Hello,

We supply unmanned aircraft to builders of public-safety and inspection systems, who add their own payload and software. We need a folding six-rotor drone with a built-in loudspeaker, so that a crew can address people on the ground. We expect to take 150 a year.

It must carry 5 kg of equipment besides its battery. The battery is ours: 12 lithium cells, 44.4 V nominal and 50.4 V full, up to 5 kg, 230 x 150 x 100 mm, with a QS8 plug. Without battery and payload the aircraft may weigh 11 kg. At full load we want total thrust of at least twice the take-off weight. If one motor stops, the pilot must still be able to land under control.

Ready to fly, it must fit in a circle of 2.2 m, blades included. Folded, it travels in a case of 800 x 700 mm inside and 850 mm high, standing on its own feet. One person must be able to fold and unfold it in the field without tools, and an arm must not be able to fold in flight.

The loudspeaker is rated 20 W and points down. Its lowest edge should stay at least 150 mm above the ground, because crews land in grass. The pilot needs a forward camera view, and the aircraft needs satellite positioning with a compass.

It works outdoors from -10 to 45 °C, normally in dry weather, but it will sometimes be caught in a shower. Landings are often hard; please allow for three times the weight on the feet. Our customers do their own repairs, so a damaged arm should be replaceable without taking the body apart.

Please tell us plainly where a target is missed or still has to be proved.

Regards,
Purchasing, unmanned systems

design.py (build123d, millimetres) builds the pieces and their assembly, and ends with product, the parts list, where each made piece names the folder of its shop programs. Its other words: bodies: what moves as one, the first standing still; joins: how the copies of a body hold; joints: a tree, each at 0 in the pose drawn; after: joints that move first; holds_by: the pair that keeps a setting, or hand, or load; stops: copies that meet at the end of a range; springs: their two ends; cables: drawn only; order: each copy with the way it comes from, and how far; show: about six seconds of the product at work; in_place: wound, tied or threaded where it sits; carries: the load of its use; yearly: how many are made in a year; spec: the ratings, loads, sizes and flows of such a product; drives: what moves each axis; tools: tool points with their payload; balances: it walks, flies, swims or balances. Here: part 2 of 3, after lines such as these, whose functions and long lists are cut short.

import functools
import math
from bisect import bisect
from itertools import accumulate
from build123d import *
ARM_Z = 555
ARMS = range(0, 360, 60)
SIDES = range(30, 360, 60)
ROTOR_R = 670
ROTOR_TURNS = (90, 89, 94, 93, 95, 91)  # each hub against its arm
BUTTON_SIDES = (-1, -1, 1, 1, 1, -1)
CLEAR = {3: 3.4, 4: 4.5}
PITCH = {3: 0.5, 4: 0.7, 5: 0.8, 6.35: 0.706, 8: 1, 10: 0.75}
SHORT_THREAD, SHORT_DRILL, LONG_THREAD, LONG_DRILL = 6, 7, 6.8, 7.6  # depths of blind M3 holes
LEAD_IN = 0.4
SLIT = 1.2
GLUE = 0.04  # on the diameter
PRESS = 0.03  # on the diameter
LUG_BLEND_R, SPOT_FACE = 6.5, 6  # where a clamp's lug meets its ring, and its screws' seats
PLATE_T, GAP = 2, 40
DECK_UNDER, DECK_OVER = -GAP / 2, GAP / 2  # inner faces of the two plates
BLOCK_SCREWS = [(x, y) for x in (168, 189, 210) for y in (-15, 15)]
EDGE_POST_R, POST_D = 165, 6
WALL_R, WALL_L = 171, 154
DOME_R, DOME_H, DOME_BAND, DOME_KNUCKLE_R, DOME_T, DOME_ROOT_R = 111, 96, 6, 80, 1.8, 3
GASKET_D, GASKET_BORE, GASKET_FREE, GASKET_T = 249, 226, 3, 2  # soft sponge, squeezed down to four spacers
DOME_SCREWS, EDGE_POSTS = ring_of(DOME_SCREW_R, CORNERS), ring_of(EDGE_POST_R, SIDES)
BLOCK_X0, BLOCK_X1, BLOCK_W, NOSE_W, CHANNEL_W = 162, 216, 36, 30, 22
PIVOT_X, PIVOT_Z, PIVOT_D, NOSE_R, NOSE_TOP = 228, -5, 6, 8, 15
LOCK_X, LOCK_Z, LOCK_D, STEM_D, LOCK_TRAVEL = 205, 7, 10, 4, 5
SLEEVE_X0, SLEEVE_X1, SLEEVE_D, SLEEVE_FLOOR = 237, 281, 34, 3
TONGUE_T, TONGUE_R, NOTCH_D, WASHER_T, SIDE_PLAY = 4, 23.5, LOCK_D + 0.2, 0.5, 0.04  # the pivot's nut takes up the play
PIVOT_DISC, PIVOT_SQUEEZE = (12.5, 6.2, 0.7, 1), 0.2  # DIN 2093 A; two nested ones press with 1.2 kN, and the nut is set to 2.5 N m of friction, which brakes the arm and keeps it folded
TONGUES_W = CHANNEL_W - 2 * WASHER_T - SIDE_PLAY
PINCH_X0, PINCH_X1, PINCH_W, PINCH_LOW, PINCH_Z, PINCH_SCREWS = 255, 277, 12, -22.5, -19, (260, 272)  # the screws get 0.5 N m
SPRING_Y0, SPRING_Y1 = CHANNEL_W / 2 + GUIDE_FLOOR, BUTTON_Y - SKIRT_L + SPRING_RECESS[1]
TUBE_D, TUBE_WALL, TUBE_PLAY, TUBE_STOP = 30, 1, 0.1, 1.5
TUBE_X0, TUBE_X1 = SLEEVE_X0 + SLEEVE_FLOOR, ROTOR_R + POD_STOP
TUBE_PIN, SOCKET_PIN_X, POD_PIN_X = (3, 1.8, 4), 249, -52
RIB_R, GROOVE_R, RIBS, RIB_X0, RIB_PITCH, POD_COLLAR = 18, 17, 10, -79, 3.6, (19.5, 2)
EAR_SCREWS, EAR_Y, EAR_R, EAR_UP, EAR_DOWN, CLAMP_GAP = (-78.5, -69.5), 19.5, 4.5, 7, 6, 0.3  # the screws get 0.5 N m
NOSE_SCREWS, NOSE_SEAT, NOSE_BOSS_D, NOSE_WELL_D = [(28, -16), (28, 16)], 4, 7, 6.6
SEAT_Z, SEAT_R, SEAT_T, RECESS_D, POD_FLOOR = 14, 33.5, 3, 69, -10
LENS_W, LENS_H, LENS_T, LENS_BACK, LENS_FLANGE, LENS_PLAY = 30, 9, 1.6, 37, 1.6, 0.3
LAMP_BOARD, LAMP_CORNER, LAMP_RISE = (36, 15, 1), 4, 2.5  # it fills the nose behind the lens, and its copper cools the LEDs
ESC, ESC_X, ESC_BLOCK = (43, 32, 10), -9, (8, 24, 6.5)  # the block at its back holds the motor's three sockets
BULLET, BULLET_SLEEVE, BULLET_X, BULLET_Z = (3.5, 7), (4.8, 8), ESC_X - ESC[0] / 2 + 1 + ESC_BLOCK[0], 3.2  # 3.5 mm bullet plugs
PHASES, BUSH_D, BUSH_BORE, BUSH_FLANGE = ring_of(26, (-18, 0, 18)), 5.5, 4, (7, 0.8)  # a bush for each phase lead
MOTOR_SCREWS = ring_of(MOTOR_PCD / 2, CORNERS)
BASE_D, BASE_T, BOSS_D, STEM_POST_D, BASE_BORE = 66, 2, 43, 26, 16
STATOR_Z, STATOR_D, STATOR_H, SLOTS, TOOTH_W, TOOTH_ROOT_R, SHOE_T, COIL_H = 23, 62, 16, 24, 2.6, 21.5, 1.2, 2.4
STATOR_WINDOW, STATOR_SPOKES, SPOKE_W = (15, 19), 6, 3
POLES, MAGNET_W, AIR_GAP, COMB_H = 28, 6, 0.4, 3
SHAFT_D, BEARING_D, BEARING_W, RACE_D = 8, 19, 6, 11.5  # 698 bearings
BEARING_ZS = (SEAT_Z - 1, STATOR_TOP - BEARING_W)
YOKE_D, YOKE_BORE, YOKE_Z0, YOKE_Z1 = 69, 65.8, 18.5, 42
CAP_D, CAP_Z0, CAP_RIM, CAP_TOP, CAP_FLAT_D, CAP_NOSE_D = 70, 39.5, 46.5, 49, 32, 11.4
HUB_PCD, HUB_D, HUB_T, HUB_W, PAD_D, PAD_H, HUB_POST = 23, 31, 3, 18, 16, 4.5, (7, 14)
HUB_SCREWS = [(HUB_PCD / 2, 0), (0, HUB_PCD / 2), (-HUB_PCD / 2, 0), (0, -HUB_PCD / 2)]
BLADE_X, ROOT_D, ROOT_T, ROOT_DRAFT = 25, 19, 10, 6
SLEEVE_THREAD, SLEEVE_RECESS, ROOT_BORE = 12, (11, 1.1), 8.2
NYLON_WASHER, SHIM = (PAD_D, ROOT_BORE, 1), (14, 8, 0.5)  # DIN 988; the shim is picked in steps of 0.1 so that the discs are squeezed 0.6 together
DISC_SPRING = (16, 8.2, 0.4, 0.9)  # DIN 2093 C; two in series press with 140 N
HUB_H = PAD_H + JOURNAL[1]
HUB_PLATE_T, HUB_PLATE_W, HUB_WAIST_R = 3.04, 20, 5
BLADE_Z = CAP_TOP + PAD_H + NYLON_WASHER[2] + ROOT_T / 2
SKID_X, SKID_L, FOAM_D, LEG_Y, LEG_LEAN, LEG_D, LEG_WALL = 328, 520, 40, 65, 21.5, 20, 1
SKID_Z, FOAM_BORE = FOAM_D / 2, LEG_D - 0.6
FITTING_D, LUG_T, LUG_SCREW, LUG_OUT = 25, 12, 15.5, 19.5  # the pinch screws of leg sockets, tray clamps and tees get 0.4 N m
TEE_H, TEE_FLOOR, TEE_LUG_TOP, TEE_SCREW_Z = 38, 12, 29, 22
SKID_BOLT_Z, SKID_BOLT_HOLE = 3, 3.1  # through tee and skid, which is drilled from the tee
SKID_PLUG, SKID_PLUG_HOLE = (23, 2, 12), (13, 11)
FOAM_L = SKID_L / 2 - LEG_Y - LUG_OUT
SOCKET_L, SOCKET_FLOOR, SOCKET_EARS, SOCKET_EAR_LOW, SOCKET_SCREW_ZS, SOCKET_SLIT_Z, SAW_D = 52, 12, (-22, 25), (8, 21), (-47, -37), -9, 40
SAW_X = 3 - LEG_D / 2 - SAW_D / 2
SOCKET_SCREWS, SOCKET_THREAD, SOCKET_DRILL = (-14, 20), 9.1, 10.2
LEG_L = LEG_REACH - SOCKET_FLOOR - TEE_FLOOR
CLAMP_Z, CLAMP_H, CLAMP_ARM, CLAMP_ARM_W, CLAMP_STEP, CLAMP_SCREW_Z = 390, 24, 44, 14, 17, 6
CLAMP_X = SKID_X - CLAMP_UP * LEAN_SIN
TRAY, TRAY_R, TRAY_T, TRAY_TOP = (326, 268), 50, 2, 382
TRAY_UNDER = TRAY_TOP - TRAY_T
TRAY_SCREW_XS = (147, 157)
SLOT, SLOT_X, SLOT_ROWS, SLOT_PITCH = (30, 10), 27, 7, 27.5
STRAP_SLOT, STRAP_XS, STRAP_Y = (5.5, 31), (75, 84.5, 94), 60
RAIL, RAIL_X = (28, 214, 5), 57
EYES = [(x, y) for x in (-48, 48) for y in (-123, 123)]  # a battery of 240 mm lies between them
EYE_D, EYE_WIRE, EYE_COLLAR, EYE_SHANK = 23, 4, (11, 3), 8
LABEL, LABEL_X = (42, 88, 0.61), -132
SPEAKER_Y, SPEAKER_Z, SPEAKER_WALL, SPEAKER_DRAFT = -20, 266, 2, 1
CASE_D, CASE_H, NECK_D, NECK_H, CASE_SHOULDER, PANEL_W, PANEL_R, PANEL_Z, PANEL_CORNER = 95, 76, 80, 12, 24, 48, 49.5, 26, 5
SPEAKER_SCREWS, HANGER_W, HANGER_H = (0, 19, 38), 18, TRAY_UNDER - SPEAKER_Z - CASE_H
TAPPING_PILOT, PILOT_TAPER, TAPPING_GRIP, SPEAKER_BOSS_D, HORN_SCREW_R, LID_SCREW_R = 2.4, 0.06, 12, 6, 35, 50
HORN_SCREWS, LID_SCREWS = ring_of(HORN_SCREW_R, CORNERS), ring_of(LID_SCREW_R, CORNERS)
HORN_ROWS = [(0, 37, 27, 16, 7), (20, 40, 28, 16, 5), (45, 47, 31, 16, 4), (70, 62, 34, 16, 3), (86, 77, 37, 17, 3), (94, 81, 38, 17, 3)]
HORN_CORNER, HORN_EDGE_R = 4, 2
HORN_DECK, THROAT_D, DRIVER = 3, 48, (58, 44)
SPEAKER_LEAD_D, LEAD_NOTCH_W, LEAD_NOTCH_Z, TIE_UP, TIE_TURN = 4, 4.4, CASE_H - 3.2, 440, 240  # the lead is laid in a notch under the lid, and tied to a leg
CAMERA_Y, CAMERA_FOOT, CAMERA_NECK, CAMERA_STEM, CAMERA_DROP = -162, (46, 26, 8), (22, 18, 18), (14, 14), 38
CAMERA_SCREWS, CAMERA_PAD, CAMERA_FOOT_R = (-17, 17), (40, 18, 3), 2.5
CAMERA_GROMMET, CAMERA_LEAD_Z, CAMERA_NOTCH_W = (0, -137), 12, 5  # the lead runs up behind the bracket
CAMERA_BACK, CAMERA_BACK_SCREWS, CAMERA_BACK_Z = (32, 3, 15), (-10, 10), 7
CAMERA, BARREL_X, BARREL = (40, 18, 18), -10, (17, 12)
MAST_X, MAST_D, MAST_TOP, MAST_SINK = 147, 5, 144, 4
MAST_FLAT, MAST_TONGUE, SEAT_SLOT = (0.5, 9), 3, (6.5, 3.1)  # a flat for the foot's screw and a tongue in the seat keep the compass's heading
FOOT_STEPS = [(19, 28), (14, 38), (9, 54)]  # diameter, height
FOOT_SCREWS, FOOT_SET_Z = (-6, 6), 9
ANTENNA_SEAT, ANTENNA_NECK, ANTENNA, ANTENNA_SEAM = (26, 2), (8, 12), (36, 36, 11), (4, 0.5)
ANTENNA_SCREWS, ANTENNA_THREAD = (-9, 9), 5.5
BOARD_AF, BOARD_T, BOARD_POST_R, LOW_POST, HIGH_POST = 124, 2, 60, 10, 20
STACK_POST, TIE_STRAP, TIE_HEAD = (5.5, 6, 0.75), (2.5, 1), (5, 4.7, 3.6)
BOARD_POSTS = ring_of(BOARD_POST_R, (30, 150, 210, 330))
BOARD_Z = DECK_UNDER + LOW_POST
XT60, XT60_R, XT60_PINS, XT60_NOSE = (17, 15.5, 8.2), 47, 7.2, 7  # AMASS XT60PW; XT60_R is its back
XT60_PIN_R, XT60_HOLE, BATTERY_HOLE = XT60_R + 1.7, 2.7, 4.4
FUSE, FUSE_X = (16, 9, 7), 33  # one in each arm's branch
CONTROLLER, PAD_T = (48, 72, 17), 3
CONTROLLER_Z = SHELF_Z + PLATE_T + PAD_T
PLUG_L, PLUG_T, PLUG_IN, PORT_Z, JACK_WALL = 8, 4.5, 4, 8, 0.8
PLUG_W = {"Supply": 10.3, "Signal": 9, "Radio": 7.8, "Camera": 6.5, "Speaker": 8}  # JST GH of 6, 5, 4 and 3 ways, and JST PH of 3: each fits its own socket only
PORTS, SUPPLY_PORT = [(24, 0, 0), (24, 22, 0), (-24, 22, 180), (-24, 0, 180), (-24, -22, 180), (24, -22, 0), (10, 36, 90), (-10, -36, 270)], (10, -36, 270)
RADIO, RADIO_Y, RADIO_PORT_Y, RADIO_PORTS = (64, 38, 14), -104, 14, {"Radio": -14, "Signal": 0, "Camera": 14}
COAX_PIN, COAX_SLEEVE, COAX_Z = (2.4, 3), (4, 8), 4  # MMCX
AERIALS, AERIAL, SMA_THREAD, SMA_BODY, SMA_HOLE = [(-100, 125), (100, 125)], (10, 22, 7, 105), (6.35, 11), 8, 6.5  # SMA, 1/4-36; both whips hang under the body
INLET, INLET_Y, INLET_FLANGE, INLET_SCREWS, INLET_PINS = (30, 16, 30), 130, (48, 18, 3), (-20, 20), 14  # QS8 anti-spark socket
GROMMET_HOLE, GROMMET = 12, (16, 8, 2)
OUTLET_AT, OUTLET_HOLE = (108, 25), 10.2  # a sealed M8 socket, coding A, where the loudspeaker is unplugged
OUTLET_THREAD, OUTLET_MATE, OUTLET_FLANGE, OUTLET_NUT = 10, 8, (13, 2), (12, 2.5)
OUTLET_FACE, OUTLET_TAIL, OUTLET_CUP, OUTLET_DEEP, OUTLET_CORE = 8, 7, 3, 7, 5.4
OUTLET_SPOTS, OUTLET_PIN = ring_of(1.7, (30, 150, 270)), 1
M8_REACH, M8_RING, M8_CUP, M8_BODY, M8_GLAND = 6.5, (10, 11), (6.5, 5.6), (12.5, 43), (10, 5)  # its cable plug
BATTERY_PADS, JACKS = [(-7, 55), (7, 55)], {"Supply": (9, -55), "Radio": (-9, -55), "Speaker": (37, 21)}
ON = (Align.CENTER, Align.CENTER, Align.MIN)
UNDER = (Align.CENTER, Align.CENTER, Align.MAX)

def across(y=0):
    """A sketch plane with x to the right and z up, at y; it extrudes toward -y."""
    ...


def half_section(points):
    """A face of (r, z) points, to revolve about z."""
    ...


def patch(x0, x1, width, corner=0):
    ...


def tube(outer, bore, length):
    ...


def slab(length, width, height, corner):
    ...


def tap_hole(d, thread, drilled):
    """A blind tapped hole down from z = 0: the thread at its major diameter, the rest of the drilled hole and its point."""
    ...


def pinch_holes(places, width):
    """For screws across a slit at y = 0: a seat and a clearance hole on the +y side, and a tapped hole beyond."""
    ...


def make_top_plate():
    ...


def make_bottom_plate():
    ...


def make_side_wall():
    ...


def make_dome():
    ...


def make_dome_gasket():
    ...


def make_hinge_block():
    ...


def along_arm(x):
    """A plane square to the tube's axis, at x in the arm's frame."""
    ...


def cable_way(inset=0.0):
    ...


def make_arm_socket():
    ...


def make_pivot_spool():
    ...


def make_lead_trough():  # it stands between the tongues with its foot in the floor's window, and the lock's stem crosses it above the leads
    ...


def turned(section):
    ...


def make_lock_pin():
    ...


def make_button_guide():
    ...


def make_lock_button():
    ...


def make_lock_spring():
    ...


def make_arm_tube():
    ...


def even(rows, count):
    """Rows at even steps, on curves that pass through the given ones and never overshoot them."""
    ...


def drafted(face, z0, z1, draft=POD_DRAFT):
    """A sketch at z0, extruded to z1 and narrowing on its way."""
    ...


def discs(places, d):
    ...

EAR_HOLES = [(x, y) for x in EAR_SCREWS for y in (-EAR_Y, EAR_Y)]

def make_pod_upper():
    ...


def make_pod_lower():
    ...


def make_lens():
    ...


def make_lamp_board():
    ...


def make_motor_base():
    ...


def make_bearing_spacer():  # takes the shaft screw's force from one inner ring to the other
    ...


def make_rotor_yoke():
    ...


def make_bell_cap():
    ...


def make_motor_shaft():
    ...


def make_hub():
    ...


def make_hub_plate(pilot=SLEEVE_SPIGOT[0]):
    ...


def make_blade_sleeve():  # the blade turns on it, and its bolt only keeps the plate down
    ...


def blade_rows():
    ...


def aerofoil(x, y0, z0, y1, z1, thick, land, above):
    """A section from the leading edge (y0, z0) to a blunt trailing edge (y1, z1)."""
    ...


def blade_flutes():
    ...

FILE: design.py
@functools.cache
def make_blade_ccw():
    root, lean = ROOT_D / 2, ROOT_T / 2 * math.tan(math.radians(ROOT_DRAFT))
    with BuildPart() as blade:
        add(Solid.make_loft([aerofoil(*row) for row in blade_rows()]))
        with Locations((0, 0, ROOT_T), (0, 0, -ROOT_T)):  # the neck runs smoothly out of the root's two faces
            Box(ROOT_D + 4, 2 * ROOT_D, ROOT_T, mode=Mode.SUBTRACT)
        with BuildSketch(Plane.XZ):
            with BuildLine():
                Polyline((lean - root, ROOT_T / 2), (0, ROOT_T / 2), (0, -ROOT_T / 2), (lean - root, -ROOT_T / 2))
                ThreePointArc((lean - root, -ROOT_T / 2), (-root, 0), (lean - root, ROOT_T / 2))
            make_face()
        revolve(axis=Axis.Z)
        Hole(ROOT_BORE / 2)
        add(blade_flutes(), mode=Mode.SUBTRACT)
    return blade.part


def make_blade_cw():
    with BuildPart() as blade:
        add(make_blade_ccw())
        mirror(about=Plane.XZ, mode=Mode.REPLACE)
    return blade.part


# Landing gear

def ring_with(*lugs, behind=0.0, ahead=0.0):
    """A leg fitting seen along the leg: its ring, drawn out to ears behind and ahead, and its lugs."""
    with BuildSketch() as face:
        with Locations(((ahead - behind) / 2, 0)):
            SlotCenterToCenter(ahead + behind, FITTING_D) if ahead else Circle(FITTING_D / 2)
        for lug in lugs:
            add(lug)
        if lugs:
            fillet(face.vertices().filter_by(lambda v: abs(math.hypot(v.X, v.Y) - FITTING_D / 2) < 0.01 and 1 < abs(v.Y) < FITTING_D / 2 - 1), LUG_BLEND_R)
    return face.sketch


LEG_BORE = LEG_D + TUBE_PLAY
LEVEL = Location((0, 0, 0), (0, LEG_LEAN, 0))  # the aircraft's level, seen from a leg's fitting


def socket_levels():
    """The leg socket's outlines, each with the depth that it reaches."""
    lug = patch(-LUG_OUT, 0, LUG_T, 1)
    behind, ahead = (abs(x) - FITTING_D / 2 for x in SOCKET_EARS)
    return [(ring_with(lug), SOCKET_L), (ring_with(lug, ahead=ahead), SOCKET_EAR_LOW[1]), (ring_with(behind=behind, ahead=ahead), SOCKET_EAR_LOW[0])]


def make_leg_socket():
    with BuildPart() as socket:
        for outline, depth in socket_levels():
            extrude(Plane.XY.offset(-depth) * outline, depth + 10)
        split(bisect_by=Plane(LEVEL), keep=Keep.BOTTOM)
        with Locations(Location((0, 0, -SOCKET_L), (180, 0, 0))):
            CounterSinkHole(LEG_BORE / 2, LEG_D / 2 + 0.5, SOCKET_L - SOCKET_FLOOR, 90)
        with BuildSketch(across()), Locations((SAW_X, SOCKET_SLIT_Z - SAW_D)):
            SlotOverall(2 * SAW_D, SAW_D, rotation=90)
        extrude(amount=SLIT / 2, both=True, mode=Mode.SUBTRACT)
        add(pinch_holes([(-LUG_SCREW, z) for z in SOCKET_SCREW_ZS], LUG_T), mode=Mode.SUBTRACT)
        with Locations(LEVEL), Locations(*[(x, 0) for x in SOCKET_SCREWS]):
            add(tap_hole(4, SOCKET_THREAD, SOCKET_DRILL), mode=Mode.SUBTRACT)
    return socket.part


def clamp_outline():
    return ring_with(patch(0, LUG_OUT, LUG_T, 1), patch(-CLAMP_ARM, 0, CLAMP_ARM_W, 3))


def make_tray_clamp():
    with BuildPart() as clamp:
        extrude(clamp_outline(), CLAMP_H / 2, both=True)
        with Locations(LEVEL), Locations((-CLAMP_STEP, 0, TRAY_UNDER - CLAMP_Z)):  # the tray's seat
            Box(CLAMP_ARM, FITTING_D, CLAMP_ARM, align=(Align.MAX, Align.CENTER, Align.MIN), mode=Mode.SUBTRACT)
        with Locations((0, 0, CLAMP_H / 2)):
            CounterSinkHole(LEG_BORE / 2, LEG_D / 2 + 0.5, CLAMP_H, 90)
        Box(LUG_OUT, SLIT, CLAMP_H, align=(Align.MIN, Align.CENTER, Align.CENTER), mode=Mode.SUBTRACT)
        add(pinch_holes([(LUG_SCREW, -CLAMP_SCREW_Z), (LUG_SCREW, CLAMP_SCREW_Z)], LUG_T), mode=Mode.SUBTRACT)
        with Locations(LEVEL), Locations(*[(x - CLAMP_X, 0, TRAY_UNDER - CLAMP_Z) for x in TRAY_SCREW_XS]):
            add(tap_hole(3, LONG_THREAD, LONG_DRILL), mode=Mode.SUBTRACT)
    return clamp.part


def tee_end():
    with BuildSketch() as face:
        Circle(FITTING_D / 2)
        Rectangle(FITTING_D, TEE_FLOOR, align=(Align.CENTER, Align.MIN))
    return face.sketch


def tee_lugs():
    return ring_with(patch(-LUG_OUT, LUG_OUT, LUG_T, 1))


def make_skid_tee():
    """The skid runs along x. Two screws across the slit squeeze the leg, and a bolt goes through the skid."""
    with BuildPart() as tee:
        extrude(Plane.YZ * tee_end(), LUG_OUT, both=True)
        extrude(Plane.XY.offset(TEE_FLOOR) * tee_lugs(), TEE_LUG_TOP - TEE_FLOOR)
        extrude(Plane.XY.offset(TEE_LUG_TOP) * ring_with(), TEE_H - TEE_LUG_TOP)
        with Locations((0, 0, TEE_H)):
            CounterSinkHole(LEG_BORE / 2, LEG_D / 2 + 0.5, TEE_H - TEE_FLOOR, 90)
        with Locations(Plane.YZ.offset(LUG_OUT)):
            CounterSinkHole(LEG_BORE / 2, LEG_D / 2 + 0.5, 2 * LUG_OUT, 90)
        Box(2 * LUG_OUT, SLIT, TEE_H, align=ON, mode=Mode.SUBTRACT)
        add(pinch_holes([(-LUG_SCREW, TEE_SCREW_Z), (LUG_SCREW, TEE_SCREW_Z)], LUG_T), mode=Mode.SUBTRACT)
        with Locations(across()), Locations((0, SKID_BOLT_Z)):
            Hole(SKID_BOLT_HOLE / 2)
    return tee.part


def make_leg():
    return tube(LEG_D, LEG_D - 2 * LEG_WALL, LEG_L)


def make_skid():
    with BuildPart() as skid:
        add(tube(LEG_D, LEG_D - 2 * LEG_WALL, SKID_L))
        with Locations(Plane.YZ), Locations(*[(-SKID_BOLT_Z, SKID_L / 2 + y) for y in (-LEG_Y, LEG_Y)]):
            Hole(SKID_BOLT_HOLE / 2)
    return skid.part


def make_skid_sleeve():
    return tube(FOAM_D, FOAM_BORE, FOAM_L)


TRAY_SCREWS = [(s * x, y) for s in (-1, 1) for x in TRAY_SCREW_XS for y in (-LEG_Y, LEG_Y)]
TRAY_SLOTS = [(x, k * SLOT_PITCH) for x in (-SLOT_X, SLOT_X) for k in range(-(SLOT_ROWS // 2), SLOT_ROWS // 2 + 1) if k or x < 0]
STRAP_SLOTS = [(s * x, y) for s in (-1, 1) for y in (-STRAP_Y, STRAP_Y) for x in STRAP_XS]


def tray_slot():
    return patch(-SLOT[0] / 2, SLOT[0] / 2, SLOT[1], 3.3)


def strap_slot():
    return patch(-STRAP_SLOT[0] / 2, STRAP_SLOT[0] / 2, STRAP_SLOT[1], 2)


def make_tray():
    with BuildPart() as tray:
        with BuildSketch():
            RectangleRounded(*TRAY, TRAY_R)
            with Locations(*TRAY_SLOTS):
                add(tray_slot(), mode=Mode.SUBTRACT)
            with Locations(*STRAP_SLOTS):
                add(strap_slot(), mode=Mode.SUBTRACT)
        extrude(amount=TRAY_T)
        with Locations(*TRAY_SCREWS, *[(x, 0) for x in SPEAKER_SCREWS]):
            Hole(CLEAR[3] / 2)
        with Locations(*EYES):
            Hole(CLEAR[4] / 2)
    return tray.part


def make_battery_rail():
    return slab(*RAIL, 1)


def make_rating_plate():
    return slab(*LABEL, 2)


# Loudspeaker, camera and mast

def horn_rows():
    return even(HORN_ROWS, lambda h: round(h / 11))


def horn_section(row, inset=0.0):
    depth, half, deep, bulge, ends = row
    half, deep = half - inset, deep - inset
    with BuildSketch(Plane.XY.offset(-depth)) as face:
        with BuildLine():
            for s in (1, -1):
                ThreePointArc((s * half, s * deep), (0, s * (deep + bulge)), (-s * half, s * deep))
                ThreePointArc((-s * half, s * deep), (-s * (half + ends), 0), (-s * half, -s * deep))
        make_face()
        fillet(face.vertices(), HORN_CORNER - inset)
    return face.sketch


def horn_outside():
    with BuildPart() as horn:
        loft([horn_section(row) for row in horn_rows()])
        fillet(horn.faces().sort_by(Axis.Z)[-1].edges(), HORN_EDGE_R)
        add(tube(DRIVER[0] + 3.4, DRIVER[0] + 0.6, 2))  # centres the driver
    return horn.part


def horn_room():
    """The flare, the throat and the screws' holes."""
    first, *rows = horn_rows()
    with BuildPart() as room:
        loft([horn_section((HORN_DECK, *first[1:]), SPEAKER_WALL), *[horn_section(row, 1.15 * SPEAKER_WALL) for row in rows]])
        Cylinder(THROAT_D / 2, 2 * HORN_DECK, align=UNDER)
        with Locations(*HORN_SCREWS):
            Cylinder(CLEAR[3] / 2, 2 * HORN_DECK, align=UNDER)
    return room.part


def make_horn():
    with BuildPart() as horn:
        add(horn_outside())
        add(horn_room(), mode=Mode.SUBTRACT)
    return horn.part


def case_bulk(inset):
    """What lies inside the case's skin, or inset from it: neck, shoulder, barrel and four raised panels with bevelled feet."""
    neck, wide, panel, knee, low = NECK_D / 2 - inset, CASE_D / 2 - inset, PANEL_R - inset, 0.3 * inset, PANEL_Z + 0.4 * inset
    with BuildPart() as bulk:
        revolve(half_section([(0, low), (wide - 1, low), (panel, low + panel - wide + 1), (panel, CASE_H), (0, CASE_H)]), Axis.Z)
        with BuildPart(mode=Mode.INTERSECT):
            for plane in (Plane.XZ, Plane.YZ):
                with BuildSketch(plane) as front, Locations((0, low)):
                    Rectangle(PANEL_W - 2 * inset, CASE_H, align=(Align.CENTER, Align.MIN))
                    chamfer(front.vertices().group_by(Axis.Y)[0], PANEL_CORNER)
                extrude(amount=CASE_D, both=True)
        revolve(half_section([(0, 0), (neck, 0), (neck, NECK_H + knee), (wide, CASE_SHOULDER + knee), (wide, CASE_H), (0, CASE_H)]), Axis.Z)
    return bulk.part


def case_outside():
    with BuildPart() as case:
        add(case_bulk(0))
        with BuildSketch(mode=Mode.PRIVATE) as ears, PolarLocations(LID_SCREW_R - 3, len(LID_SCREWS), 45):
            SlotCenterToCenter(6, SPEAKER_BOSS_D)
        add(drafted(ears.sketch, CASE_H, CASE_H - TAPPING_GRIP, SPEAKER_DRAFT))
    return case.part


def case_room():
    with BuildPart() as room:
        add(case_bulk(SPEAKER_WALL))
        with BuildSketch(mode=Mode.PRIVATE) as bosses, PolarLocations(HORN_SCREW_R + 3, len(HORN_SCREWS), 45):
            SlotCenterToCenter(6, SPEAKER_BOSS_D)
        add(drafted(bosses.sketch, 0, TAPPING_GRIP, SPEAKER_DRAFT), mode=Mode.SUBTRACT)
        with Locations(*HORN_SCREWS, *[(*p, CASE_H - TAPPING_GRIP) for p in LID_SCREWS]):
            Cone(TAPPING_PILOT / 2 - PILOT_TAPER, TAPPING_PILOT / 2 + PILOT_TAPER, TAPPING_GRIP, align=ON)
    return room.part


def make_speaker_case():
    with BuildPart() as case:
        add(case_outside())
        add(case_room(), mode=Mode.SUBTRACT)
        with BuildSketch(across(PANEL_R)), Locations((0, CASE_H)):  # the lead's notch
            SlotCenterToCenter(2 * (CASE_H - LEAD_NOTCH_Z), LEAD_NOTCH_W, rotation=90)
        extrude(amount=2 * SPEAKER_WALL, both=True, mode=Mode.SUBTRACT)
    return case.part


def hanger(inset):
    with BuildSketch() as face, Locations((SPEAKER_SCREWS[1], -SPEAKER_Y)):
        SlotCenterToCenter(SPEAKER_SCREWS[-1], HANGER_W - 2 * inset)
    return drafted(face.sketch, 0, HANGER_H - inset, SPEAKER_DRAFT)


def lid_outside():
    with BuildPart() as lid:
        with BuildSketch():
            Circle(PANEL_R + 3)
            with Locations(*LID_SCREWS):
                Circle(SPEAKER_BOSS_D / 2 + 0.5)
        extrude(amount=SPEAKER_WALL)
        add(hanger(0))
    return lid.part


def lid_room():
    places = [(x, -SPEAKER_Y) for x in SPEAKER_SCREWS]
    with BuildPart() as room:
        add(hanger(SPEAKER_WALL))
        add(drafted(discs(places, SPEAKER_BOSS_D), HANGER_H, HANGER_H - TAPPING_GRIP, SPEAKER_DRAFT), mode=Mode.SUBTRACT)
        with Locations(*[(*p, HANGER_H) for p in places]):
            Cone(TAPPING_PILOT / 2 + PILOT_TAPER, TAPPING_PILOT / 2 - PILOT_TAPER, TAPPING_GRIP, align=UNDER)
        with Locations(*LID_SCREWS):
            Cylinder(CLEAR[3] / 2, SPEAKER_WALL, align=ON)
    return room.part


def make_speaker_lid():
    with BuildPart() as lid:
        add(lid_outside())
        add(lid_room(), mode=Mode.SUBTRACT)
    return lid.part


def make_camera_bracket():
    with BuildPart() as bracket:
        with BuildSketch():
            RectangleRounded(*CAMERA_FOOT[:2], 3)
        extrude(amount=-CAMERA_FOOT[2])
        fillet(bracket.edges().group_by(Axis.Z)[0], CAMERA_FOOT_R)
        for (length, width), top, low in ((CAMERA_NECK[:2], 0, CAMERA_NECK[2]), (CAMERA_STEM, 0, CAMERA_DROP), (CAMERA_PAD[:2], CAMERA_DROP - CAMERA_PAD[2], CAMERA_DROP)):
            with BuildSketch(Plane.XY.offset(-top)):
                RectangleRounded(length, width, 3)
            extrude(amount=top - low)
        with Locations((0, -EDGE_POST_R - CAMERA_Y)):  # clears a post's screw
            Hole(3.5, 2.2)
        with Locations(*[(x, 0) for x in CAMERA_SCREWS]):
            Hole(TAPPING_PILOT / 2, CAMERA_NECK[2])
        with Locations((0, CAMERA[1] / 2, CAMERA_PAD[2] - CAMERA_DROP)):  # the camera's back plate
            Box(*CAMERA_BACK, align=(Align.CENTER, Align.MIN, Align.MAX))
        with Locations(across(CAMERA[1] / 2)), Locations(*[(x, -CAMERA_DROP - CAMERA_BACK_Z) for x in CAMERA_BACK_SCREWS]):
            Hole(CLEAR[3] / 2)
        with Locations(across(CAMERA[1] / 2)), Locations((0, -CAMERA_DROP - CAMERA_LEAD_Z)):  # passes the lead
            Hole(CAMERA_NOTCH_W / 2)
    return bracket.part


def foot_section():
    (d0, h0), (d1, h1), (d2, h2) = FOOT_STEPS
    seat = (MAST_D + 0.1) / 2
    return [(0, 0), (d0 / 2, 0), (d0 / 2, h0 - 2), (d1 / 2, h0), (d1 / 2, h1 - 2), (d2 / 2, h1), (d2 / 2, h2 - 1), (d2 / 2 - 1, h2), (seat, h2), (seat, MAST_SINK), (0, MAST_SINK)]


def make_mast_foot():
    with BuildPart() as foot:
        revolve(half_section(foot_section()), Axis.Z)
        with Locations(*[Location((x, 0, 0), (180, 0, 0)) for x in FOOT_SCREWS]):
            add(tap_hole(3, LONG_THREAD, LONG_DRILL), mode=Mode.SUBTRACT)
        with Locations(across()), Locations((0, FOOT_SET_Z)):
            Cylinder(1.5, FOOT_STEPS[0][0], align=ON, mode=Mode.SUBTRACT)
    return foot.part


def make_mast():
    long, thick = MAST_TOP - MAST_SINK, ANTENNA_SEAT[1] - 0.2
    with BuildPart() as mast:
        Cylinder(MAST_D / 2, long + thick, align=ON)
        with Locations((0, MAST_FLAT[0] - MAST_D, 0)):
            Box(MAST_D, MAST_D, MAST_FLAT[1], align=ON, mode=Mode.SUBTRACT)
        with Locations((0, 0, long)), GridLocations(MAST_TONGUE + MAST_D, 0, 2, 1):
            Box(MAST_D, MAST_D, thick, align=ON, mode=Mode.SUBTRACT)
    return mast.part


def antenna_seat_section():
    (plate, thick), (neck, long), seat = ANTENNA_SEAT, ANTENNA_NECK, (MAST_D + 0.1) / 2
    return [(seat, -long), (neck / 2 - 0.5, -long), (neck / 2, 0.5 - long), (neck / 2, 0), (plate / 2, 0), (plate / 2, thick), (0, thick), (0, 0), (seat, 0)]


def seat_slot():
    with BuildSketch() as face:
        RectangleRounded(*SEAT_SLOT, 1.2, rotation=90)
    return face.sketch


def make_antenna_seat():
    with BuildPart() as seat:
        revolve(half_section(antenna_seat_section()), Axis.Z)
        extrude(seat_slot(), ANTENNA_SEAT[1], mode=Mode.SUBTRACT)
        with Locations(*[(x, 0) for x in ANTENNA_SCREWS]):
            Hole(CLEAR[3] / 2)
    return seat.part


def make_power_board():
    with BuildPart() as board:
        with BuildSketch() as face:
            RegularPolygon(BOARD_AF / 2, 6, major_radius=False, rotation=30)
            fillet(face.vertices(), 4)
        extrude(amount=BOARD_T)
        with Locations(*BOARD_POSTS):
            Hole(1.6)
        with Locations(*BATTERY_PADS):
            Hole(BATTERY_HOLE / 2)
        with PolarLocations(XT60_PIN_R, len(ARMS)), GridLocations(0, XT60_PINS, 1, 2):
            Hole(XT60_HOLE / 2)
    return board.part


def make_damping_pad():
    return slab(CONTROLLER[0] - 4, CONTROLLER[1] - 4, PAD_T, 3)


# Bought parts

def screw(d, length, head, high, key, domed=True):
    """A button head (ISO 7380) or cap screw (ISO 4762); the head bears on z = 0."""
    tip, r = 0.12 * d, head / 2
    with BuildPart() as piece:
        with BuildSketch(Plane.XZ):
            with BuildLine():
                Polyline((0, high), (0, -length), (d / 2 - tip, -length), (d / 2, tip - length), (d / 2, 0), (r, 0), (r, high * (0.15 if domed else 0.9)))
                if domed:
                    RadiusArc((r, 0.15 * high), (0.62 * key, high), -0.55 * head)
                    Line((0.62 * key, high), (0, high))
                else:
                    Polyline((r, 0.9 * high), (r - 0.1 * high, high), (0, high))
            make_face()
        revolve(axis=Axis.Z)
        with BuildSketch(Plane.XY.offset(high)):
            RegularPolygon(key / 2, 6, major_radius=False)
        extrude(amount=-0.55 * high, mode=Mode.SUBTRACT)
    return piece.part


def button_screw(d, length):
    return screw(d, length, 1.9 * d, 0.55 * d, {3: 2, 4: 2.5, 5: 3}[d])


def cap_screw(length):
    return screw(3, length, 5.5, 3, 2.5, False)


def tapping_screw(length):
    with BuildPart() as piece:
        revolve(half_section([(0, -length), (0.3, -length), (1.45, 2.3 - length), (1.45, 0), (2.75, 0), (2.75, 1.4), (1.8, 2.4), (0, 2.4)]), Axis.Z)
        with Locations((0, 0, 2.4)), PolarLocations(0, 2, 0, 180):
            Box(2.8, 0.7, 1.3, align=UNDER, mode=Mode.SUBTRACT)
    return piece.part


def lock_nut(d, flats, high, over):
    with BuildPart() as nut:
        with BuildSketch():
            RegularPolygon(flats / 2, 6, major_radius=False)
        extrude(amount=high)
        Cylinder(0.47 * flats, over, align=ON)
        Hole(d / 2)
    return nut.part


def shoulder_screw(d, length, thread, below, neck, head, high):
    """The shoulder ends on z = 0 and the thread points down."""
    with BuildPart() as piece:
        revolve(half_section([(0, -below), (thread / 2 - 0.4, -below), (thread / 2, 0.4 - below), (thread / 2, -neck), (0.39 * thread, -neck), (0.39 * thread, 0), (d / 2 - 0.2, 0), (d / 2 - 0.01, 0.2),
                              (d / 2 - 0.01, length), (head / 2, length), (head / 2, length + high - 0.4), (head / 2 - 0.4, length + high), (0, length + high)]), Axis.Z)
        with BuildSketch(Plane.XY.offset(length + high)):
            RegularPolygon(1.5, 6, major_radius=False)
        extrude(amount=-2.2, mode=Mode.SUBTRACT)
    return piece.part


def disc(outer, bore, thick, free):
    """A disc spring with its outer rim on z = 0."""
    with BuildPart() as cone:
        with BuildSketch(Plane.XZ) as section:
            Polygon((outer / 2, 0), (outer / 2, thick), (bore / 2, free), (bore / 2, free - thick), align=None)
            fillet(section.vertices(), 0.12 * thick)
        revolve(axis=Axis.Z)
    return cone.part


def make_stack_post():
    flats, stud, undercut = STACK_POST
    with BuildPart() as post:
        Cylinder(0.59 * flats, HIGH_POST, align=ON)
        chamfer(post.edges().filter_by(GeomType.CIRCLE), 0.08 * flats)
        with BuildSketch():
            RegularPolygon(flats / 2, 6, major_radius=False, rotation=30)
        extrude(amount=HIGH_POST, mode=Mode.INTERSECT)
        with Locations((0, 0, HIGH_POST)):
            Hole(1.5, stud)
        Cylinder(1.5 - 0.65 * PITCH[3], undercut, align=UNDER)
        with Locations((0, 0, -undercut)):
            Cylinder(1.5, stud - undercut, align=UNDER)
        chamfer(post.edges().group_by(Axis.Z)[0], 0.6 * PITCH[3])
    return post.part


def make_eye_bolt():
    with BuildPart() as eye:
        Cylinder(2, EYE_SHANK, align=UNDER)
        Cylinder(EYE_COLLAR[0] / 2, EYE_COLLAR[1], align=ON)
        with Locations(Location((0, 0, EYE_D / 2 + 1), (90, 0, 0))):
            Torus((EYE_D - EYE_WIRE) / 2, EYE_WIRE / 2)
    return eye.part

def make_stator():
    with BuildPart() as stator:
        with BuildSketch(Plane.XY.offset(STATOR_Z)):
            Circle(STATOR_D / 2)
            Circle(STATOR_D / 2 - SHOE_T, mode=Mode.SUBTRACT)
            with PolarLocations(STATOR_D / 2, SLOTS, 180 / SLOTS):
                Rectangle(4, 1.8, mode=Mode.SUBTRACT)
            with PolarLocations((STATOR_D / 2 + TOOTH_ROOT_R - SHOE_T) / 2, SLOTS):
                Rectangle(STATOR_D / 2 - TOOTH_ROOT_R, TOOTH_W)
            Circle(TOOTH_ROOT_R)
            Circle(STATOR_WINDOW[1], mode=Mode.SUBTRACT)
            with PolarLocations(sum(STATOR_WINDOW) / 2, STATOR_SPOKES):
                Rectangle(STATOR_WINDOW[1] - STATOR_WINDOW[0] + 1, SPOKE_W)
            Circle(STATOR_WINDOW[0])
            Circle(STEM_POST_D / 2, mode=Mode.SUBTRACT)
        extrude(amount=STATOR_H)
    return stator.part


def make_winding():
    inner, outer = TOOTH_ROOT_R + 0.5, STATOR_D / 2 - SHOE_T - 0.3
    with BuildPart() as winding:
        with Locations((0, 0, STATOR_Z + STATOR_H / 2)), PolarLocations((inner + outer) / 2, SLOTS):
            Box(outer - inner, TOOTH_W + 2.8, STATOR_H + 2 * COIL_H)
            Box(outer - inner, TOOTH_W, STATOR_H, mode=Mode.SUBTRACT)
        with Locations((0, 0, STATOR_Z - COIL_H - 0.4)):
            add(tube(2 * outer - 4, 2 * inner + 2, 1.4))  # the phases' links
    return winding.part


def make_magnets():  # the comb at their top spaces the arcs and stops on the cap's spigot
    with BuildPart() as magnets:
        with Locations((0, 0, STATOR_Z)):
            add(tube(YOKE_BORE - GLUE, STATOR_D + 2 * AIR_GAP, CAP_Z0 - STATOR_Z))
            with PolarLocations(YOKE_BORE / 2, POLES):
                Box(6, math.pi * YOKE_BORE / POLES - MAGNET_W, STATOR_H - COMB_H, align=ON, mode=Mode.SUBTRACT)
    return magnets.part


def unit(size, edge=1.5):
    """A cased unit standing on z = 0."""
    with BuildPart() as case:
        add(slab(*size, 3))
        chamfer(case.edges().group_by(Axis.Z)[-1], edge)
    return case.part


def upright(x, y, z):
    """A plug's frame that points up, as broad as it is along x."""
    return Location(Plane((x, y, z), (0, 0, 1), (0, 1, 0)))


def port(kind):
    """What a plug of that kind takes from its socket; it comes in along -x."""
    with BuildPart() as room:
        Box(2 * PLUG_IN, PLUG_W[kind] - PRESS, PLUG_T - PRESS)
    return room.part


def plug(kind):
    with BuildPart() as housing:
        Box(PLUG_L, PLUG_W[kind], PLUG_T)
    return housing.part


def jack(kind):
    with BuildPart() as socket:
        Box(PLUG_W[kind] + 2 * JACK_WALL, PLUG_T + 2 * JACK_WALL, PLUG_IN + JACK_WALL, align=ON)
        with Locations(upright(0, 0, PLUG_IN + JACK_WALL)):
            add(port(kind), mode=Mode.SUBTRACT)
    return socket.part


def round_plug(pin, sleeve):
    """The pin points down from z = 0."""
    (d, long), (outer, high) = pin, sleeve
    return turned([(0, -long), (d / 2 - 0.4, -long), (d / 2, 0.4 - long), (d / 2, 0), (outer / 2, 0), (outer / 2, high), (0, high)])


def make_phase_plug():  # its pin is bored and slit crosswise, so that it springs
    d, long = BULLET
    with BuildPart() as bullet:
        add(round_plug(BULLET, BULLET_SLEEVE))
        with Locations((0, 0, -long)):
            Cylinder(d / 2 - 0.6, long - 1, align=ON, mode=Mode.SUBTRACT)
            with PolarLocations(0, 2, 0, 180):
                Box(2 * d, 0.3, long - 1, align=ON, mode=Mode.SUBTRACT)
    return bullet.part


CONTROLLER_PORTS = {"Signal": [Location((x, y, PORT_Z), (0, 0, turn)) for x, y, turn in PORTS], "Supply": [Location((*SUPPLY_PORT[:2], PORT_Z), (0, 0, SUPPLY_PORT[2]))]}
COAX_PORTS = [Location((s * RADIO[0] / 2, 0, COAX_Z), (0, 90 * s, 0)) for s in (-1, 1)]
BULLET_PORTS = [Location((BULLET_X, y, BULLET_Z), (0, 90, 0)) for _, y in PHASES]


def make_flight_controller():
    with BuildPart() as case:
        add(unit(CONTROLLER))
        for kind, places in CONTROLLER_PORTS.items():
            with Locations(*places):
                add(port(kind), mode=Mode.SUBTRACT)
    return case.part


def make_radio():
    with BuildPart() as case:
        add(unit(RADIO))
        for kind, x in RADIO_PORTS.items():
            with Locations(upright(x, RADIO_PORT_Y, RADIO[2])):
                add(port(kind), mode=Mode.SUBTRACT)
        with Locations(*COAX_PORTS):
            Hole((COAX_PIN[0] - PRESS) / 2, COAX_PIN[1] + 0.3)
    return case.part


def make_speed_controller():  # in the pod's frame
    with BuildPart() as case:
        with Locations((ESC_X, 0, POD_FLOOR)):
            add(unit(ESC, 1))
        with Locations((BULLET_X, 0, POD_FLOOR + ESC[2])):
            Box(*ESC_BLOCK, align=(Align.MAX, Align.CENTER, Align.MIN))
        with Locations(*BULLET_PORTS):
            Hole((BULLET[0] - PRESS) / 2, BULLET[1] + 0.3)
    return case.part


def make_antenna():
    (high, wide), (length, width, _) = ANTENNA_SEAM, ANTENNA
    with BuildPart() as case:
        add(unit(ANTENNA, 1))
        with BuildSketch(Plane.XY.offset(high)):  # where its lid meets its base
            Rectangle(2 * length, 2 * width)
            RectangleRounded(length - 2 * wide, width - 2 * wide, 3 - wide, mode=Mode.SUBTRACT)
        extrude(amount=wide, mode=Mode.SUBTRACT)
        with Locations(*[(x, 0) for x in ANTENNA_SCREWS]):
            Cylinder(1.5, ANTENNA_THREAD, align=ON, mode=Mode.SUBTRACT)
    return case.part


def panel_nut(d, flats, high, z=0):
    with BuildPart() as nut:
        with BuildSketch(Plane.XY.offset(z)):
            RegularPolygon(flats / 2, 6, major_radius=False)
        extrude(amount=high)
        Hole(d / 2)
    return nut.part


def make_aerial_socket():  # its lead leaves toward -y
    with BuildPart() as socket:
        Box(SMA_BODY, SMA_BODY, SMA_BODY, align=ON)
        Cylinder(SMA_THREAD[0] / 2, SMA_THREAD[1], align=UNDER)
        with Locations(across()), Locations((0, COAX_Z)):
            Cylinder(COAX_SLEEVE[0] / 2, SMA_BODY / 2 + COAX_SLEEVE[1], align=ON)
    return socket.part


def make_aerial():  # z = 0 is the end of its socket's thread
    (base, high, whip, long), bore = AERIAL, SMA_THREAD[0] / 2
    with BuildPart() as aerial:
        revolve(half_section([(0, 0), (bore, 0), (bore, -5), (base / 2, -5), (base / 2, high), (whip / 2, high + 8), (whip / 2, long - 5), (0, long - 5)]), Axis.Z)
        fillet(aerial.edges().filter_by(GeomType.CIRCLE).sort_by(Axis.Z)[-1], 0.4 * whip)
    return aerial.part


def make_outlet_shell():  # z = 0 is the panel's back
    with BuildPart() as shell:
        with Locations((0, 0, -OUTLET_TAIL)):
            Cylinder(OUTLET_THREAD / 2, OUTLET_TAIL + OUTLET_FACE, align=ON)
        Cylinder(OUTLET_FLANGE[0] / 2, OUTLET_FLANGE[1], align=UNDER)
        chamfer(shell.faces().sort_by(Axis.Z)[-1].edges(), LEAD_IN)
        Hole(OUTLET_MATE / 2)
    return shell.part


def make_outlet_insert():
    with BuildPart() as insert:
        with Locations((0, 0, -OUTLET_TAIL)):
            Cylinder(OUTLET_MATE / 2 - 0.03, OUTLET_TAIL + OUTLET_FACE - OUTLET_DEEP, align=ON)
            Cylinder(OUTLET_CORE / 2, OUTLET_TAIL + OUTLET_FACE - 0.5, align=ON)
        with Locations((0, OUTLET_CORE / 2, OUTLET_FACE)):  # the keyway
            Box(0.9, 0.7, 2 * OUTLET_DEEP, mode=Mode.SUBTRACT)
        with Locations(*OUTLET_SPOTS):
            Hole(OUTLET_PIN / 2 + 0.23)
    return insert.part


def make_outlet_contacts():
    low, top = -OUTLET_TAIL - OUTLET_CUP, OUTLET_FACE - 0.8
    with BuildPart() as contacts:
        extrude(Plane.XY.offset(low) * discs(OUTLET_SPOTS, OUTLET_PIN + 0.4), top - low)
        for z, depth in ((top, -OUTLET_DEEP), (low, OUTLET_CUP - 0.8)):  # for the plug's pins, and for the solder
            extrude(Plane.XY.offset(z) * discs(OUTLET_SPOTS, OUTLET_PIN + 0.04), depth, mode=Mode.SUBTRACT)
    return contacts.part


def make_outlet_plug():  # z = 0 is the front of its ring
    (cup, core), (body, long), (gland, bore), ring = M8_CUP, M8_BODY, M8_GLAND, M8_RING[1]
    with BuildPart() as housing:
        revolve(half_section([(core / 2, 0.4), (cup / 2, 0.4), (cup / 2, ring + 0.1), (body / 2, ring + 0.1), (body / 2, long - gland), (0, long - gland), (0, M8_REACH + 0.5), (core / 2, M8_REACH + 0.5)]), Axis.Z)
        with BuildSketch(Plane.XY.offset(long - gland)):
            Circle(body / 2 - 0.8)
            with PolarLocations(body / 2 - 0.8, 12):  # the gland nut's grip
                Circle(0.7, mode=Mode.SUBTRACT)
        extrude(amount=gland)
        with Locations((0, 0, long)):
            Hole(bore / 2, gland + 2)
        with Locations((0, core / 2, 0.4)):  # the key
            Box(0.7, 0.5, M8_REACH + 0.5, align=ON)
        with Locations(*OUTLET_SPOTS):
            Cylinder(OUTLET_PIN / 2 + 0.03, ring, align=ON, mode=Mode.SUBTRACT)
    return housing.part


def make_outlet_plug_ring():
    grip, long = M8_RING
    with BuildPart() as ring:
        Cylinder(OUTLET_MATE / 2, long, align=ON)
        chamfer(ring.faces().sort_by(Axis.Z)[0].edges(), LEAD_IN)
        with BuildSketch(Plane.XY.offset(M8_REACH)):
            Circle(grip / 2)
            with PolarLocations(grip / 2, 24):
                Rectangle(0.7, 0.7, mode=Mode.SUBTRACT)
        extrude(amount=long - M8_REACH)
        Hole(M8_CUP[0] / 2 + 0.1)
    return ring.part


def make_outlet_plug_pins():
    with BuildPart() as pins:
        extrude(Plane.XY.offset(1.5) * discs(OUTLET_SPOTS, OUTLET_PIN), M8_RING[1] - 1.5)
        chamfer(pins.faces().group_by(Axis.Z)[0].edges(), 0.2 * OUTLET_PIN)
    return pins.part


def make_spring_pin():  # z = 0 is its outer end
    with BuildPart() as pin:
        add(tube(TUBE_PIN[0] + PRESS, *TUBE_PIN[1:]))
        Box(TUBE_PIN[0], 0.4, TUBE_PIN[2], align=(Align.MIN, Align.CENTER, Align.MIN), mode=Mode.SUBTRACT)
    return pin.part


def make_skid_plug():  # z = 0 is the skid's end
    (flange, thick, long), (hole, deep), shank = SKID_PLUG, SKID_PLUG_HOLE, (LEG_D + PRESS) / 2 - LEG_WALL
    return turned([(0, -long), (shank - 1, -long), (shank, 1 - long), (shank, 0), (flange / 2, 0), (flange / 2, thick - 0.8), (flange / 2 - 0.8, thick), (hole / 2, thick), (hole / 2, thick - deep), (0, thick - deep)])


def xt60_nose(grip=0.0):
    with BuildSketch(Plane.YZ) as face, Locations((0, XT60[2] / 2)):
        Rectangle(XT60[1] - 2 - grip, XT60[2] - 2 - grip)
        chamfer(face.vertices().group_by(Axis.X)[-1], 2)  # the key
    return face.sketch


def make_power_socket():
    with BuildPart() as socket:
        Box(XT60[0] - XT60_NOSE, *XT60[1:], align=(Align.MIN, Align.CENTER, Align.MIN))
        extrude(xt60_nose(), XT60[0], dir=(1, 0, 0))
    return socket.part


def make_power_plug():
    with BuildPart() as plug:
        Box(16, *XT60[1:], align=(Align.MIN, Align.CENTER, Align.MIN))
        extrude(xt60_nose(PRESS), XT60_NOSE, dir=(1, 0, 0), mode=Mode.SUBTRACT)
    return plug.part


def make_battery_socket():
    with BuildPart() as socket:
        with Locations((0, 0, -12)):
            add(slab(*INLET, 3))
        add(slab(*INLET_FLANGE, 3))
        with Locations(*[(x, 0) for x in INLET_SCREWS]):
            Hole(CLEAR[3] / 2)
        with Locations((0, 0, -12)), GridLocations(INLET_PINS, 0, 2, 1):
            Hole(4, 10)
    return socket.part


def bush(hole, bore, long, flange, high):
    shank = (hole - GLUE) / 2
    return turned([(bore / 2, -long), (shank - 0.3, -long), (shank, 0.3 - long), (shank, 0), (flange / 2, 0), (flange / 2, high), (bore / 2, high)])


def make_edge_guard():
    with BuildPart() as guard:
        extrude(cable_way(GLUE / 2), -SLEEVE_FLOOR)
        extrude(cable_way(-1), 0.7)
        extrude(cable_way(0.7), SLEEVE_FLOOR, both=True, mode=Mode.SUBTRACT)
    return guard.part


def make_grommet():
    outer, bore, flange = GROMMET
    with BuildPart() as grommet:
        with Locations((0, 0, flange / 2), (0, 0, -PLATE_T - flange / 2)):
            Cylinder(outer / 2, flange)
        fillet(grommet.edges(), 0.4 * flange)
        Cylinder(GROMMET_HOLE / 2, PLATE_T, align=UNDER)
        Hole(bore / 2)
        fillet(grommet.edges().filter_by(GeomType.CIRCLE).filter_by(lambda e: abs(e.radius - bore / 2) < 0.01), 0.2 * flange)
    return grommet.part


def cable_tie(bundle):
    """Drawn tight round a bundle that runs along y."""
    (wide, thick), (long, broad, high), r = TIE_STRAP, TIE_HEAD, bundle / 2
    with BuildPart() as tie:
        with Locations((-r - thick / 2, 0, -r - high / 2)):
            Box(long, broad, high)
            fillet(tie.edges().filter_by(Axis.Z), long / 5)
            fillet(tie.faces().sort_by(Axis.Z)[0].edges(), thick / 3)
            Box(2 * thick, wide + 0.6, high, mode=Mode.SUBTRACT)
            Box(thick, wide, high)  # the tail, cut flush
        with BuildSketch(Plane.XZ):
            for reach, mode in ((r + thick, Mode.ADD), (r, Mode.SUBTRACT)):
                Circle(reach, mode=mode)
                Rectangle(reach, reach, align=Align.MAX, mode=mode)
        extrude(amount=wide / 2, both=True)
    return tie.part


def make_camera():
    with BuildPart() as camera:
        Box(*CAMERA, align=UNDER)
        fillet(camera.edges().filter_by(Axis.Y).group_by(Axis.Z)[0], 4)
        with Locations(across(-CAMERA[1] / 2)), Locations((BARREL_X, -CAMERA[2] / 2)):
            Cylinder(BARREL[0] / 2, BARREL[1], align=ON)
        with Locations(across(-CAMERA[1] / 2 - BARREL[1])), Locations((BARREL_X, -CAMERA[2] / 2)):
            Hole(5, 1.5)
        with Locations(across(CAMERA[1] / 2)), Locations(*[(x, -CAMERA_BACK_Z) for x in CAMERA_BACK_SCREWS]):
            Hole(1.5, 7)
    return camera.part


def make_camera_glass():
    return turned([(0, 0), (5, 0), (5, 1), (2.5, 1.8), (0, 2)])


def make_speaker_driver():
    d, high = DRIVER
    return turned([(0, 12), (10, 10), (THROAT_D / 2, 0), (d / 2, 0), (d / 2, 4), (18, 18), (25, 18), (25, high), (0, high)])


# Where the pieces stand

DOWN, TO_PLUS_Y, TO_MINUS_Y = Rot(180, 0, 0), Rot(-90, 0, 0), Rot(90, 0, 0)
BODY = Pos(0, 0, ARM_Z)
TOP, UNDERSIDE = BODY * Pos(0, 0, DECK_OVER + PLATE_T), BODY * Pos(0, 0, DECK_UNDER - PLATE_T)
FLOOR = BODY * Pos(0, 0, DECK_UNDER)
ARM_AT = [BODY * Rot(0, 0, a) for a in ARMS]
HINGE_AT = [arm * Pos(PIVOT_X, 0, PIVOT_Z) for arm in ARM_AT]
BOLT_AT = [hinge * Rot(-90 * side, 0, 0) for hinge, side in zip(HINGE_AT, BUTTON_SIDES)]
LOCK_AT = [arm * Pos(LOCK_X, 0, LOCK_Z) * Rot(-90 * side, 0, 0) for arm, side in zip(ARM_AT, BUTTON_SIDES)]
POD_AT = [arm * Pos(ROTOR_R, 0, 0) for arm in ARM_AT]
ROTOR_AT = [pod * Rot(0, 0, turn) for pod, turn in zip(POD_AT, ROTOR_TURNS)]
BLADE_AT = [rotor * Rot(0, 0, half) * Pos(BLADE_X, 0, BLADE_Z) for rotor in ROTOR_AT for half in (0, 180)]
PAD_AT = [blade * Pos(0, 0, CAP_TOP + PAD_H - BLADE_Z) for blade in BLADE_AT]
SKID_AT = [Rot(0, 0, turn) * Pos(SKID_X, 0, SKID_Z) * Rot(0, -LEG_LEAN, 0) for turn in (0, 180)]
LEG_AT = [skid * Pos(0, y, 0) for skid in SKID_AT for y in (-LEG_Y, LEG_Y)]
TEE_AT = [leg * Rot(0, 0, -90) for leg in LEG_AT]
TIE_AT = LEG_AT[1] * Pos(0, 0, TIE_UP) * Rot(0, 0, TIE_TURN)
SPEAKER_AT = Pos(0, SPEAKER_Y, SPEAKER_Z)
CAMERA_AT = UNDERSIDE * Pos(0, CAMERA_Y, -CAMERA_DROP)
MAST_AT = TOP * Pos(MAST_X, 0, 0)
POSTS = EDGE_POSTS + DOME_SCREWS
CONTROLLER_AT, RADIO_AT, OUTLET = BODY * Pos(0, 0, CONTROLLER_Z), FLOOR * Pos(0, RADIO_Y, 0), FLOOR * Pos(OUTLET_AT) * DOWN
PLUGGED = OUTLET * Pos(0, 0, OUTLET_FACE - M8_REACH)
JACK_AT = {kind: BODY * Pos(*p, BOARD_Z + BOARD_T) for kind, p in JACKS.items()}
# Each kind of plug, with the socket and the frame of each copy
PLUGS = {kind: [*[("Flight controller-1", CONTROLLER_AT * place) for place in CONTROLLER_PORTS.get(kind, [])],
                *([("Radio-1", RADIO_AT * upright(RADIO_PORTS[kind], RADIO_PORT_Y, RADIO[2]))] if kind in RADIO_PORTS else []),
                *([(f"{kind} socket-1", JACK_AT[kind] * upright(0, 0, PLUG_IN + JACK_WALL))] if kind in JACKS else [])] for kind in PLUG_W}

if __name__ == "__main__":
    m3x6, m3x8, m3x10, m3x12, m3x30, m4x10, m5x10 = (button_screw(*size) for size in ((3, 6), (3, 8), (3, 10), (3, 12), (3, 30), (4, 10), (5, 10)))
    cap14, cap12, cap10, tapping, short_tapping, m3_nut, dome_spacer = cap_screw(14), cap_screw(12), cap_screw(10), tapping_screw(13), tapping_screw(9.5), lock_nut(3, 5.5, 2.4, 4), tube(POST_D, 3.2, GASKET_T)
    wall, block, socket, pin, guide, button, spring = make_side_wall(), make_hinge_block(), make_arm_socket(), make_lock_pin(), make_button_guide(), make_lock_button(), make_lock_spring()
    arm_tube, upper, lower, lens, lamp, esc = make_arm_tube(), make_pod_upper(), make_pod_lower(), make_lens(), make_lamp_board(), make_speed_controller()
    base, stator, winding, magnets, yoke, cap, shaft = make_motor_base(), make_stator(), make_winding(), make_magnets(), make_rotor_yoke(), make_bell_cap(), make_motor_shaft()
    inner_ring, outer_ring, washer = tube(RACE_D, SHAFT_D, BEARING_W), tube(BEARING_D, RACE_D + 0.4, BEARING_W), tube(10, 5.3, 1)
    spacer, hub, hub_plate, blade_ccw, blade_cw = make_bearing_spacer(), make_hub(), make_hub_plate(), make_blade_ccw(), make_blade_cw()
    blade_sleeve, blade_washer, shim, disc_spring = make_blade_sleeve(), tube(*NYLON_WASHER), tube(*SHIM), disc(*DISC_SPRING)
    pivot_bolt, pivot_washer, m5_nut = shoulder_screw(PIVOT_D, NOSE_W, 5, 9.5, 2.4, 10, 4.5), tube(2 * NOSE_R, PIVOT_D + 0.2, WASHER_T), lock_nut(5, 8, 4.7, 6.2)
    pivot_disc, spool, trough, tube_pin, phase_plug, skid_plug = disc(*PIVOT_DISC), make_pivot_spool(), make_lead_trough(), make_spring_pin(), make_phase_plug(), make_skid_plug()
    grommet, aerial_socket, aerial_nut, aerial, coax_plug = make_grommet(), make_aerial_socket(), panel_nut(SMA_THREAD[0], SMA_BODY, PLATE_T), make_aerial(), round_plug(COAX_PIN, COAX_SLEEVE)
    plugs = {kind: plug(kind) for kind in PLUG_W}
    leg_socket, clamp, tee, leg, skid, sleeve = make_leg_socket(), make_tray_clamp(), make_skid_tee(), make_leg(), make_skid(), make_skid_sleeve()
    post, low_post, high_post, rail, eye, m4_nut = tube(POST_D, 3, GAP), tube(POST_D, 3, LOW_POST), make_stack_post(), make_battery_rail(), make_eye_bolt(), lock_nut(4, 7, 3.2, 5)
    power_socket, power_plug, edge_guard, lead_bush = make_power_socket(), make_power_plug(), make_edge_guard(), bush(BUSH_D, BUSH_BORE, SEAT_T + BASE_T, *BUSH_FLANGE)
    motor_fuse = slab(*FUSE, 1)

    assembly = Compound(children=[
        UNDERSIDE * make_bottom_plate(),  # Bottom plate-1
        BODY * Pos(0, 0, DECK_OVER) * make_top_plate(),  # Top plate-1
        *[BODY * Rot(0, 0, a + 90) * Pos(0, PLATE_T / 2 - WALL_R, 0) * TO_MINUS_Y * wall for a in SIDES],  # Side wall
        *[FLOOR * Pos(p) * post for p in POSTS],  # Post
        *[UNDERSIDE * Pos(p) * DOWN * m3x8 for p in POSTS],  # Post screw
        *[TOP * Pos(p) * m3x8 for p in EDGE_POSTS],  # Post screw
        TOP * make_dome_gasket(),  # Dome gasket-1
        *[TOP * Pos(p) * dome_spacer for p in DOME_SCREWS],  # Dome spacer
        TOP * Pos(0, 0, GASKET_T) * make_dome(),  # Dome-1
        *[TOP * Pos(*p, GASKET_T + DOME_T) * m3x12 for p in DOME_SCREWS],  # Dome screw
        *[at * block for at in HINGE_AT],  # Hinge block
        *[at * Pos(*p, DECK_UNDER - PLATE_T) * DOWN * m3x8 for at in ARM_AT for p in BLOCK_SCREWS],  # Lower block screw
        *[at * Pos(*p, DECK_OVER + PLATE_T) * m3x8 for at in ARM_AT for p in BLOCK_SCREWS],  # Upper block screw
        *[at * trough for at in HINGE_AT],  # Lead trough
        *[at * Pos(0, 0, PIVOT_DISC[2] + PIVOT_DISC[3] - PIVOT_SQUEEZE - NOSE_W / 2) * pivot_bolt for at in BOLT_AT],  # Pivot bolt
        *[at * Pos(0, 0, NOSE_W / 2 + z) * pivot_disc for at in BOLT_AT for z in (PIVOT_DISC[2], 0)],  # Pivot disc
        *[at * spool for at in BOLT_AT],  # Pivot spool
        *[at * Pos(0, 0, z) * pivot_washer for at in BOLT_AT for z in (-TONGUES_W / 2 - WASHER_T, TONGUES_W / 2)],  # Pivot washer
        *[at * Pos(0, 0, -NOSE_W / 2) * DOWN * washer for at in BOLT_AT],  # Nut washer
        *[at * Pos(0, 0, -NOSE_W / 2 - 1) * DOWN * m5_nut for at in BOLT_AT],  # Pivot nut
        *[at * guide for at in LOCK_AT],  # Button guide
        *[at * pin for at in LOCK_AT],  # Lock pin
        *[at * Pos(0, 0, SPRING_Y0) * spring for at in LOCK_AT],  # Lock spring
        *[at * button for at in LOCK_AT],  # Lock button
        *[at * socket for at in HINGE_AT],  # Arm socket
        *[at * Pos(x, PINCH_W / 2, PINCH_Z) * TO_PLUS_Y * cap12 for at in ARM_AT for x in PINCH_SCREWS],  # Socket screw
        *[at * Location(along_arm(TUBE_X0)) * edge_guard for at in HINGE_AT],  # Edge guard
        *[at * Pos(TUBE_X0, 0, 0) * Rot(0, 90, 0) * arm_tube for at in ARM_AT],  # Arm tube
        *[at * Pos(SOCKET_PIN_X, SLEEVE_D / 2 - 0.1, 0) * TO_MINUS_Y * tube_pin for at in ARM_AT],  # Socket pin
        *[at * Pos(POD_PIN_X, 0, 0.2 - RIB_R) * tube_pin for at in POD_AT],  # Pod pin
        *[at * upper for at in POD_AT],  # Pod upper shell
        *[at * lower for at in POD_AT],  # Pod lower shell
        *[at * Pos(*p, EAR_UP) * cap14 for at in POD_AT for p in EAR_HOLES],  # Ear screw
        *[at * Pos(*p, -NOSE_SEAT) * DOWN * cap10 for at in POD_AT for p in NOSE_SCREWS],  # Nose screw
        *[at * lens for at in POD_AT],  # Lens
        *[at * Pos(LENS_BACK - LAMP_BOARD[2], 0, 0) * Rot(0, 90, 90) * lamp for at in POD_AT],  # Lamp board
        *[at * esc for at in POD_AT],  # Speed controller
        *[at * place * phase_plug for at in POD_AT for place in BULLET_PORTS],  # Phase plug
        *[at * base for at in POD_AT],  # Motor base
        *[at * Pos(*p, SEAT_Z - SEAT_T) * DOWN * m4x10 for at in POD_AT for p in MOTOR_SCREWS],  # Motor screw
        *[at * Pos(*p, SEAT_Z + BASE_T) * lead_bush for at in POD_AT for p in PHASES],  # Lead bush
        *[at * stator for at in POD_AT],  # Stator
        *[at * winding for at in POD_AT],  # Winding
        *[at * Pos(0, 0, z) * outer_ring for at in POD_AT for z in BEARING_ZS],  # Bearing outer ring
        *[at * Pos(0, 0, z) * inner_ring for at in POD_AT for z in BEARING_ZS],  # Bearing inner ring
        *[at * Pos(0, 0, BEARING_ZS[0] + BEARING_W) * spacer for at in ROTOR_AT],  # Bearing spacer
        *[at * shaft for at in ROTOR_AT],  # Motor shaft
        *[at * Pos(0, 0, BEARING_ZS[0]) * DOWN * washer for at in ROTOR_AT],  # Shaft washer
        *[at * Pos(0, 0, BEARING_ZS[0] - 1) * DOWN * m5x10 for at in ROTOR_AT],  # Shaft screw
        *[at * cap for at in ROTOR_AT],  # Bell cap
        *[at * yoke for at in ROTOR_AT],  # Rotor yoke
        *[at * magnets for at in ROTOR_AT],  # Magnet ring
        *[at * Pos(0, 0, CAP_TOP) * hub for at in ROTOR_AT],  # Hub
        *[at * Pos(*p, CAP_TOP + HUB_T) * m3x8 for at in ROTOR_AT for p in HUB_SCREWS],  # Hub screw
        *[at * Pos(0, 0, CAP_TOP + HUB_H) * hub_plate for at in ROTOR_AT],  # Hub plate
        *[at * Pos(0, 0, CAP_TOP + HUB_H + HUB_PLATE_T) * m3x8 for at in ROTOR_AT],  # Hub plate screw
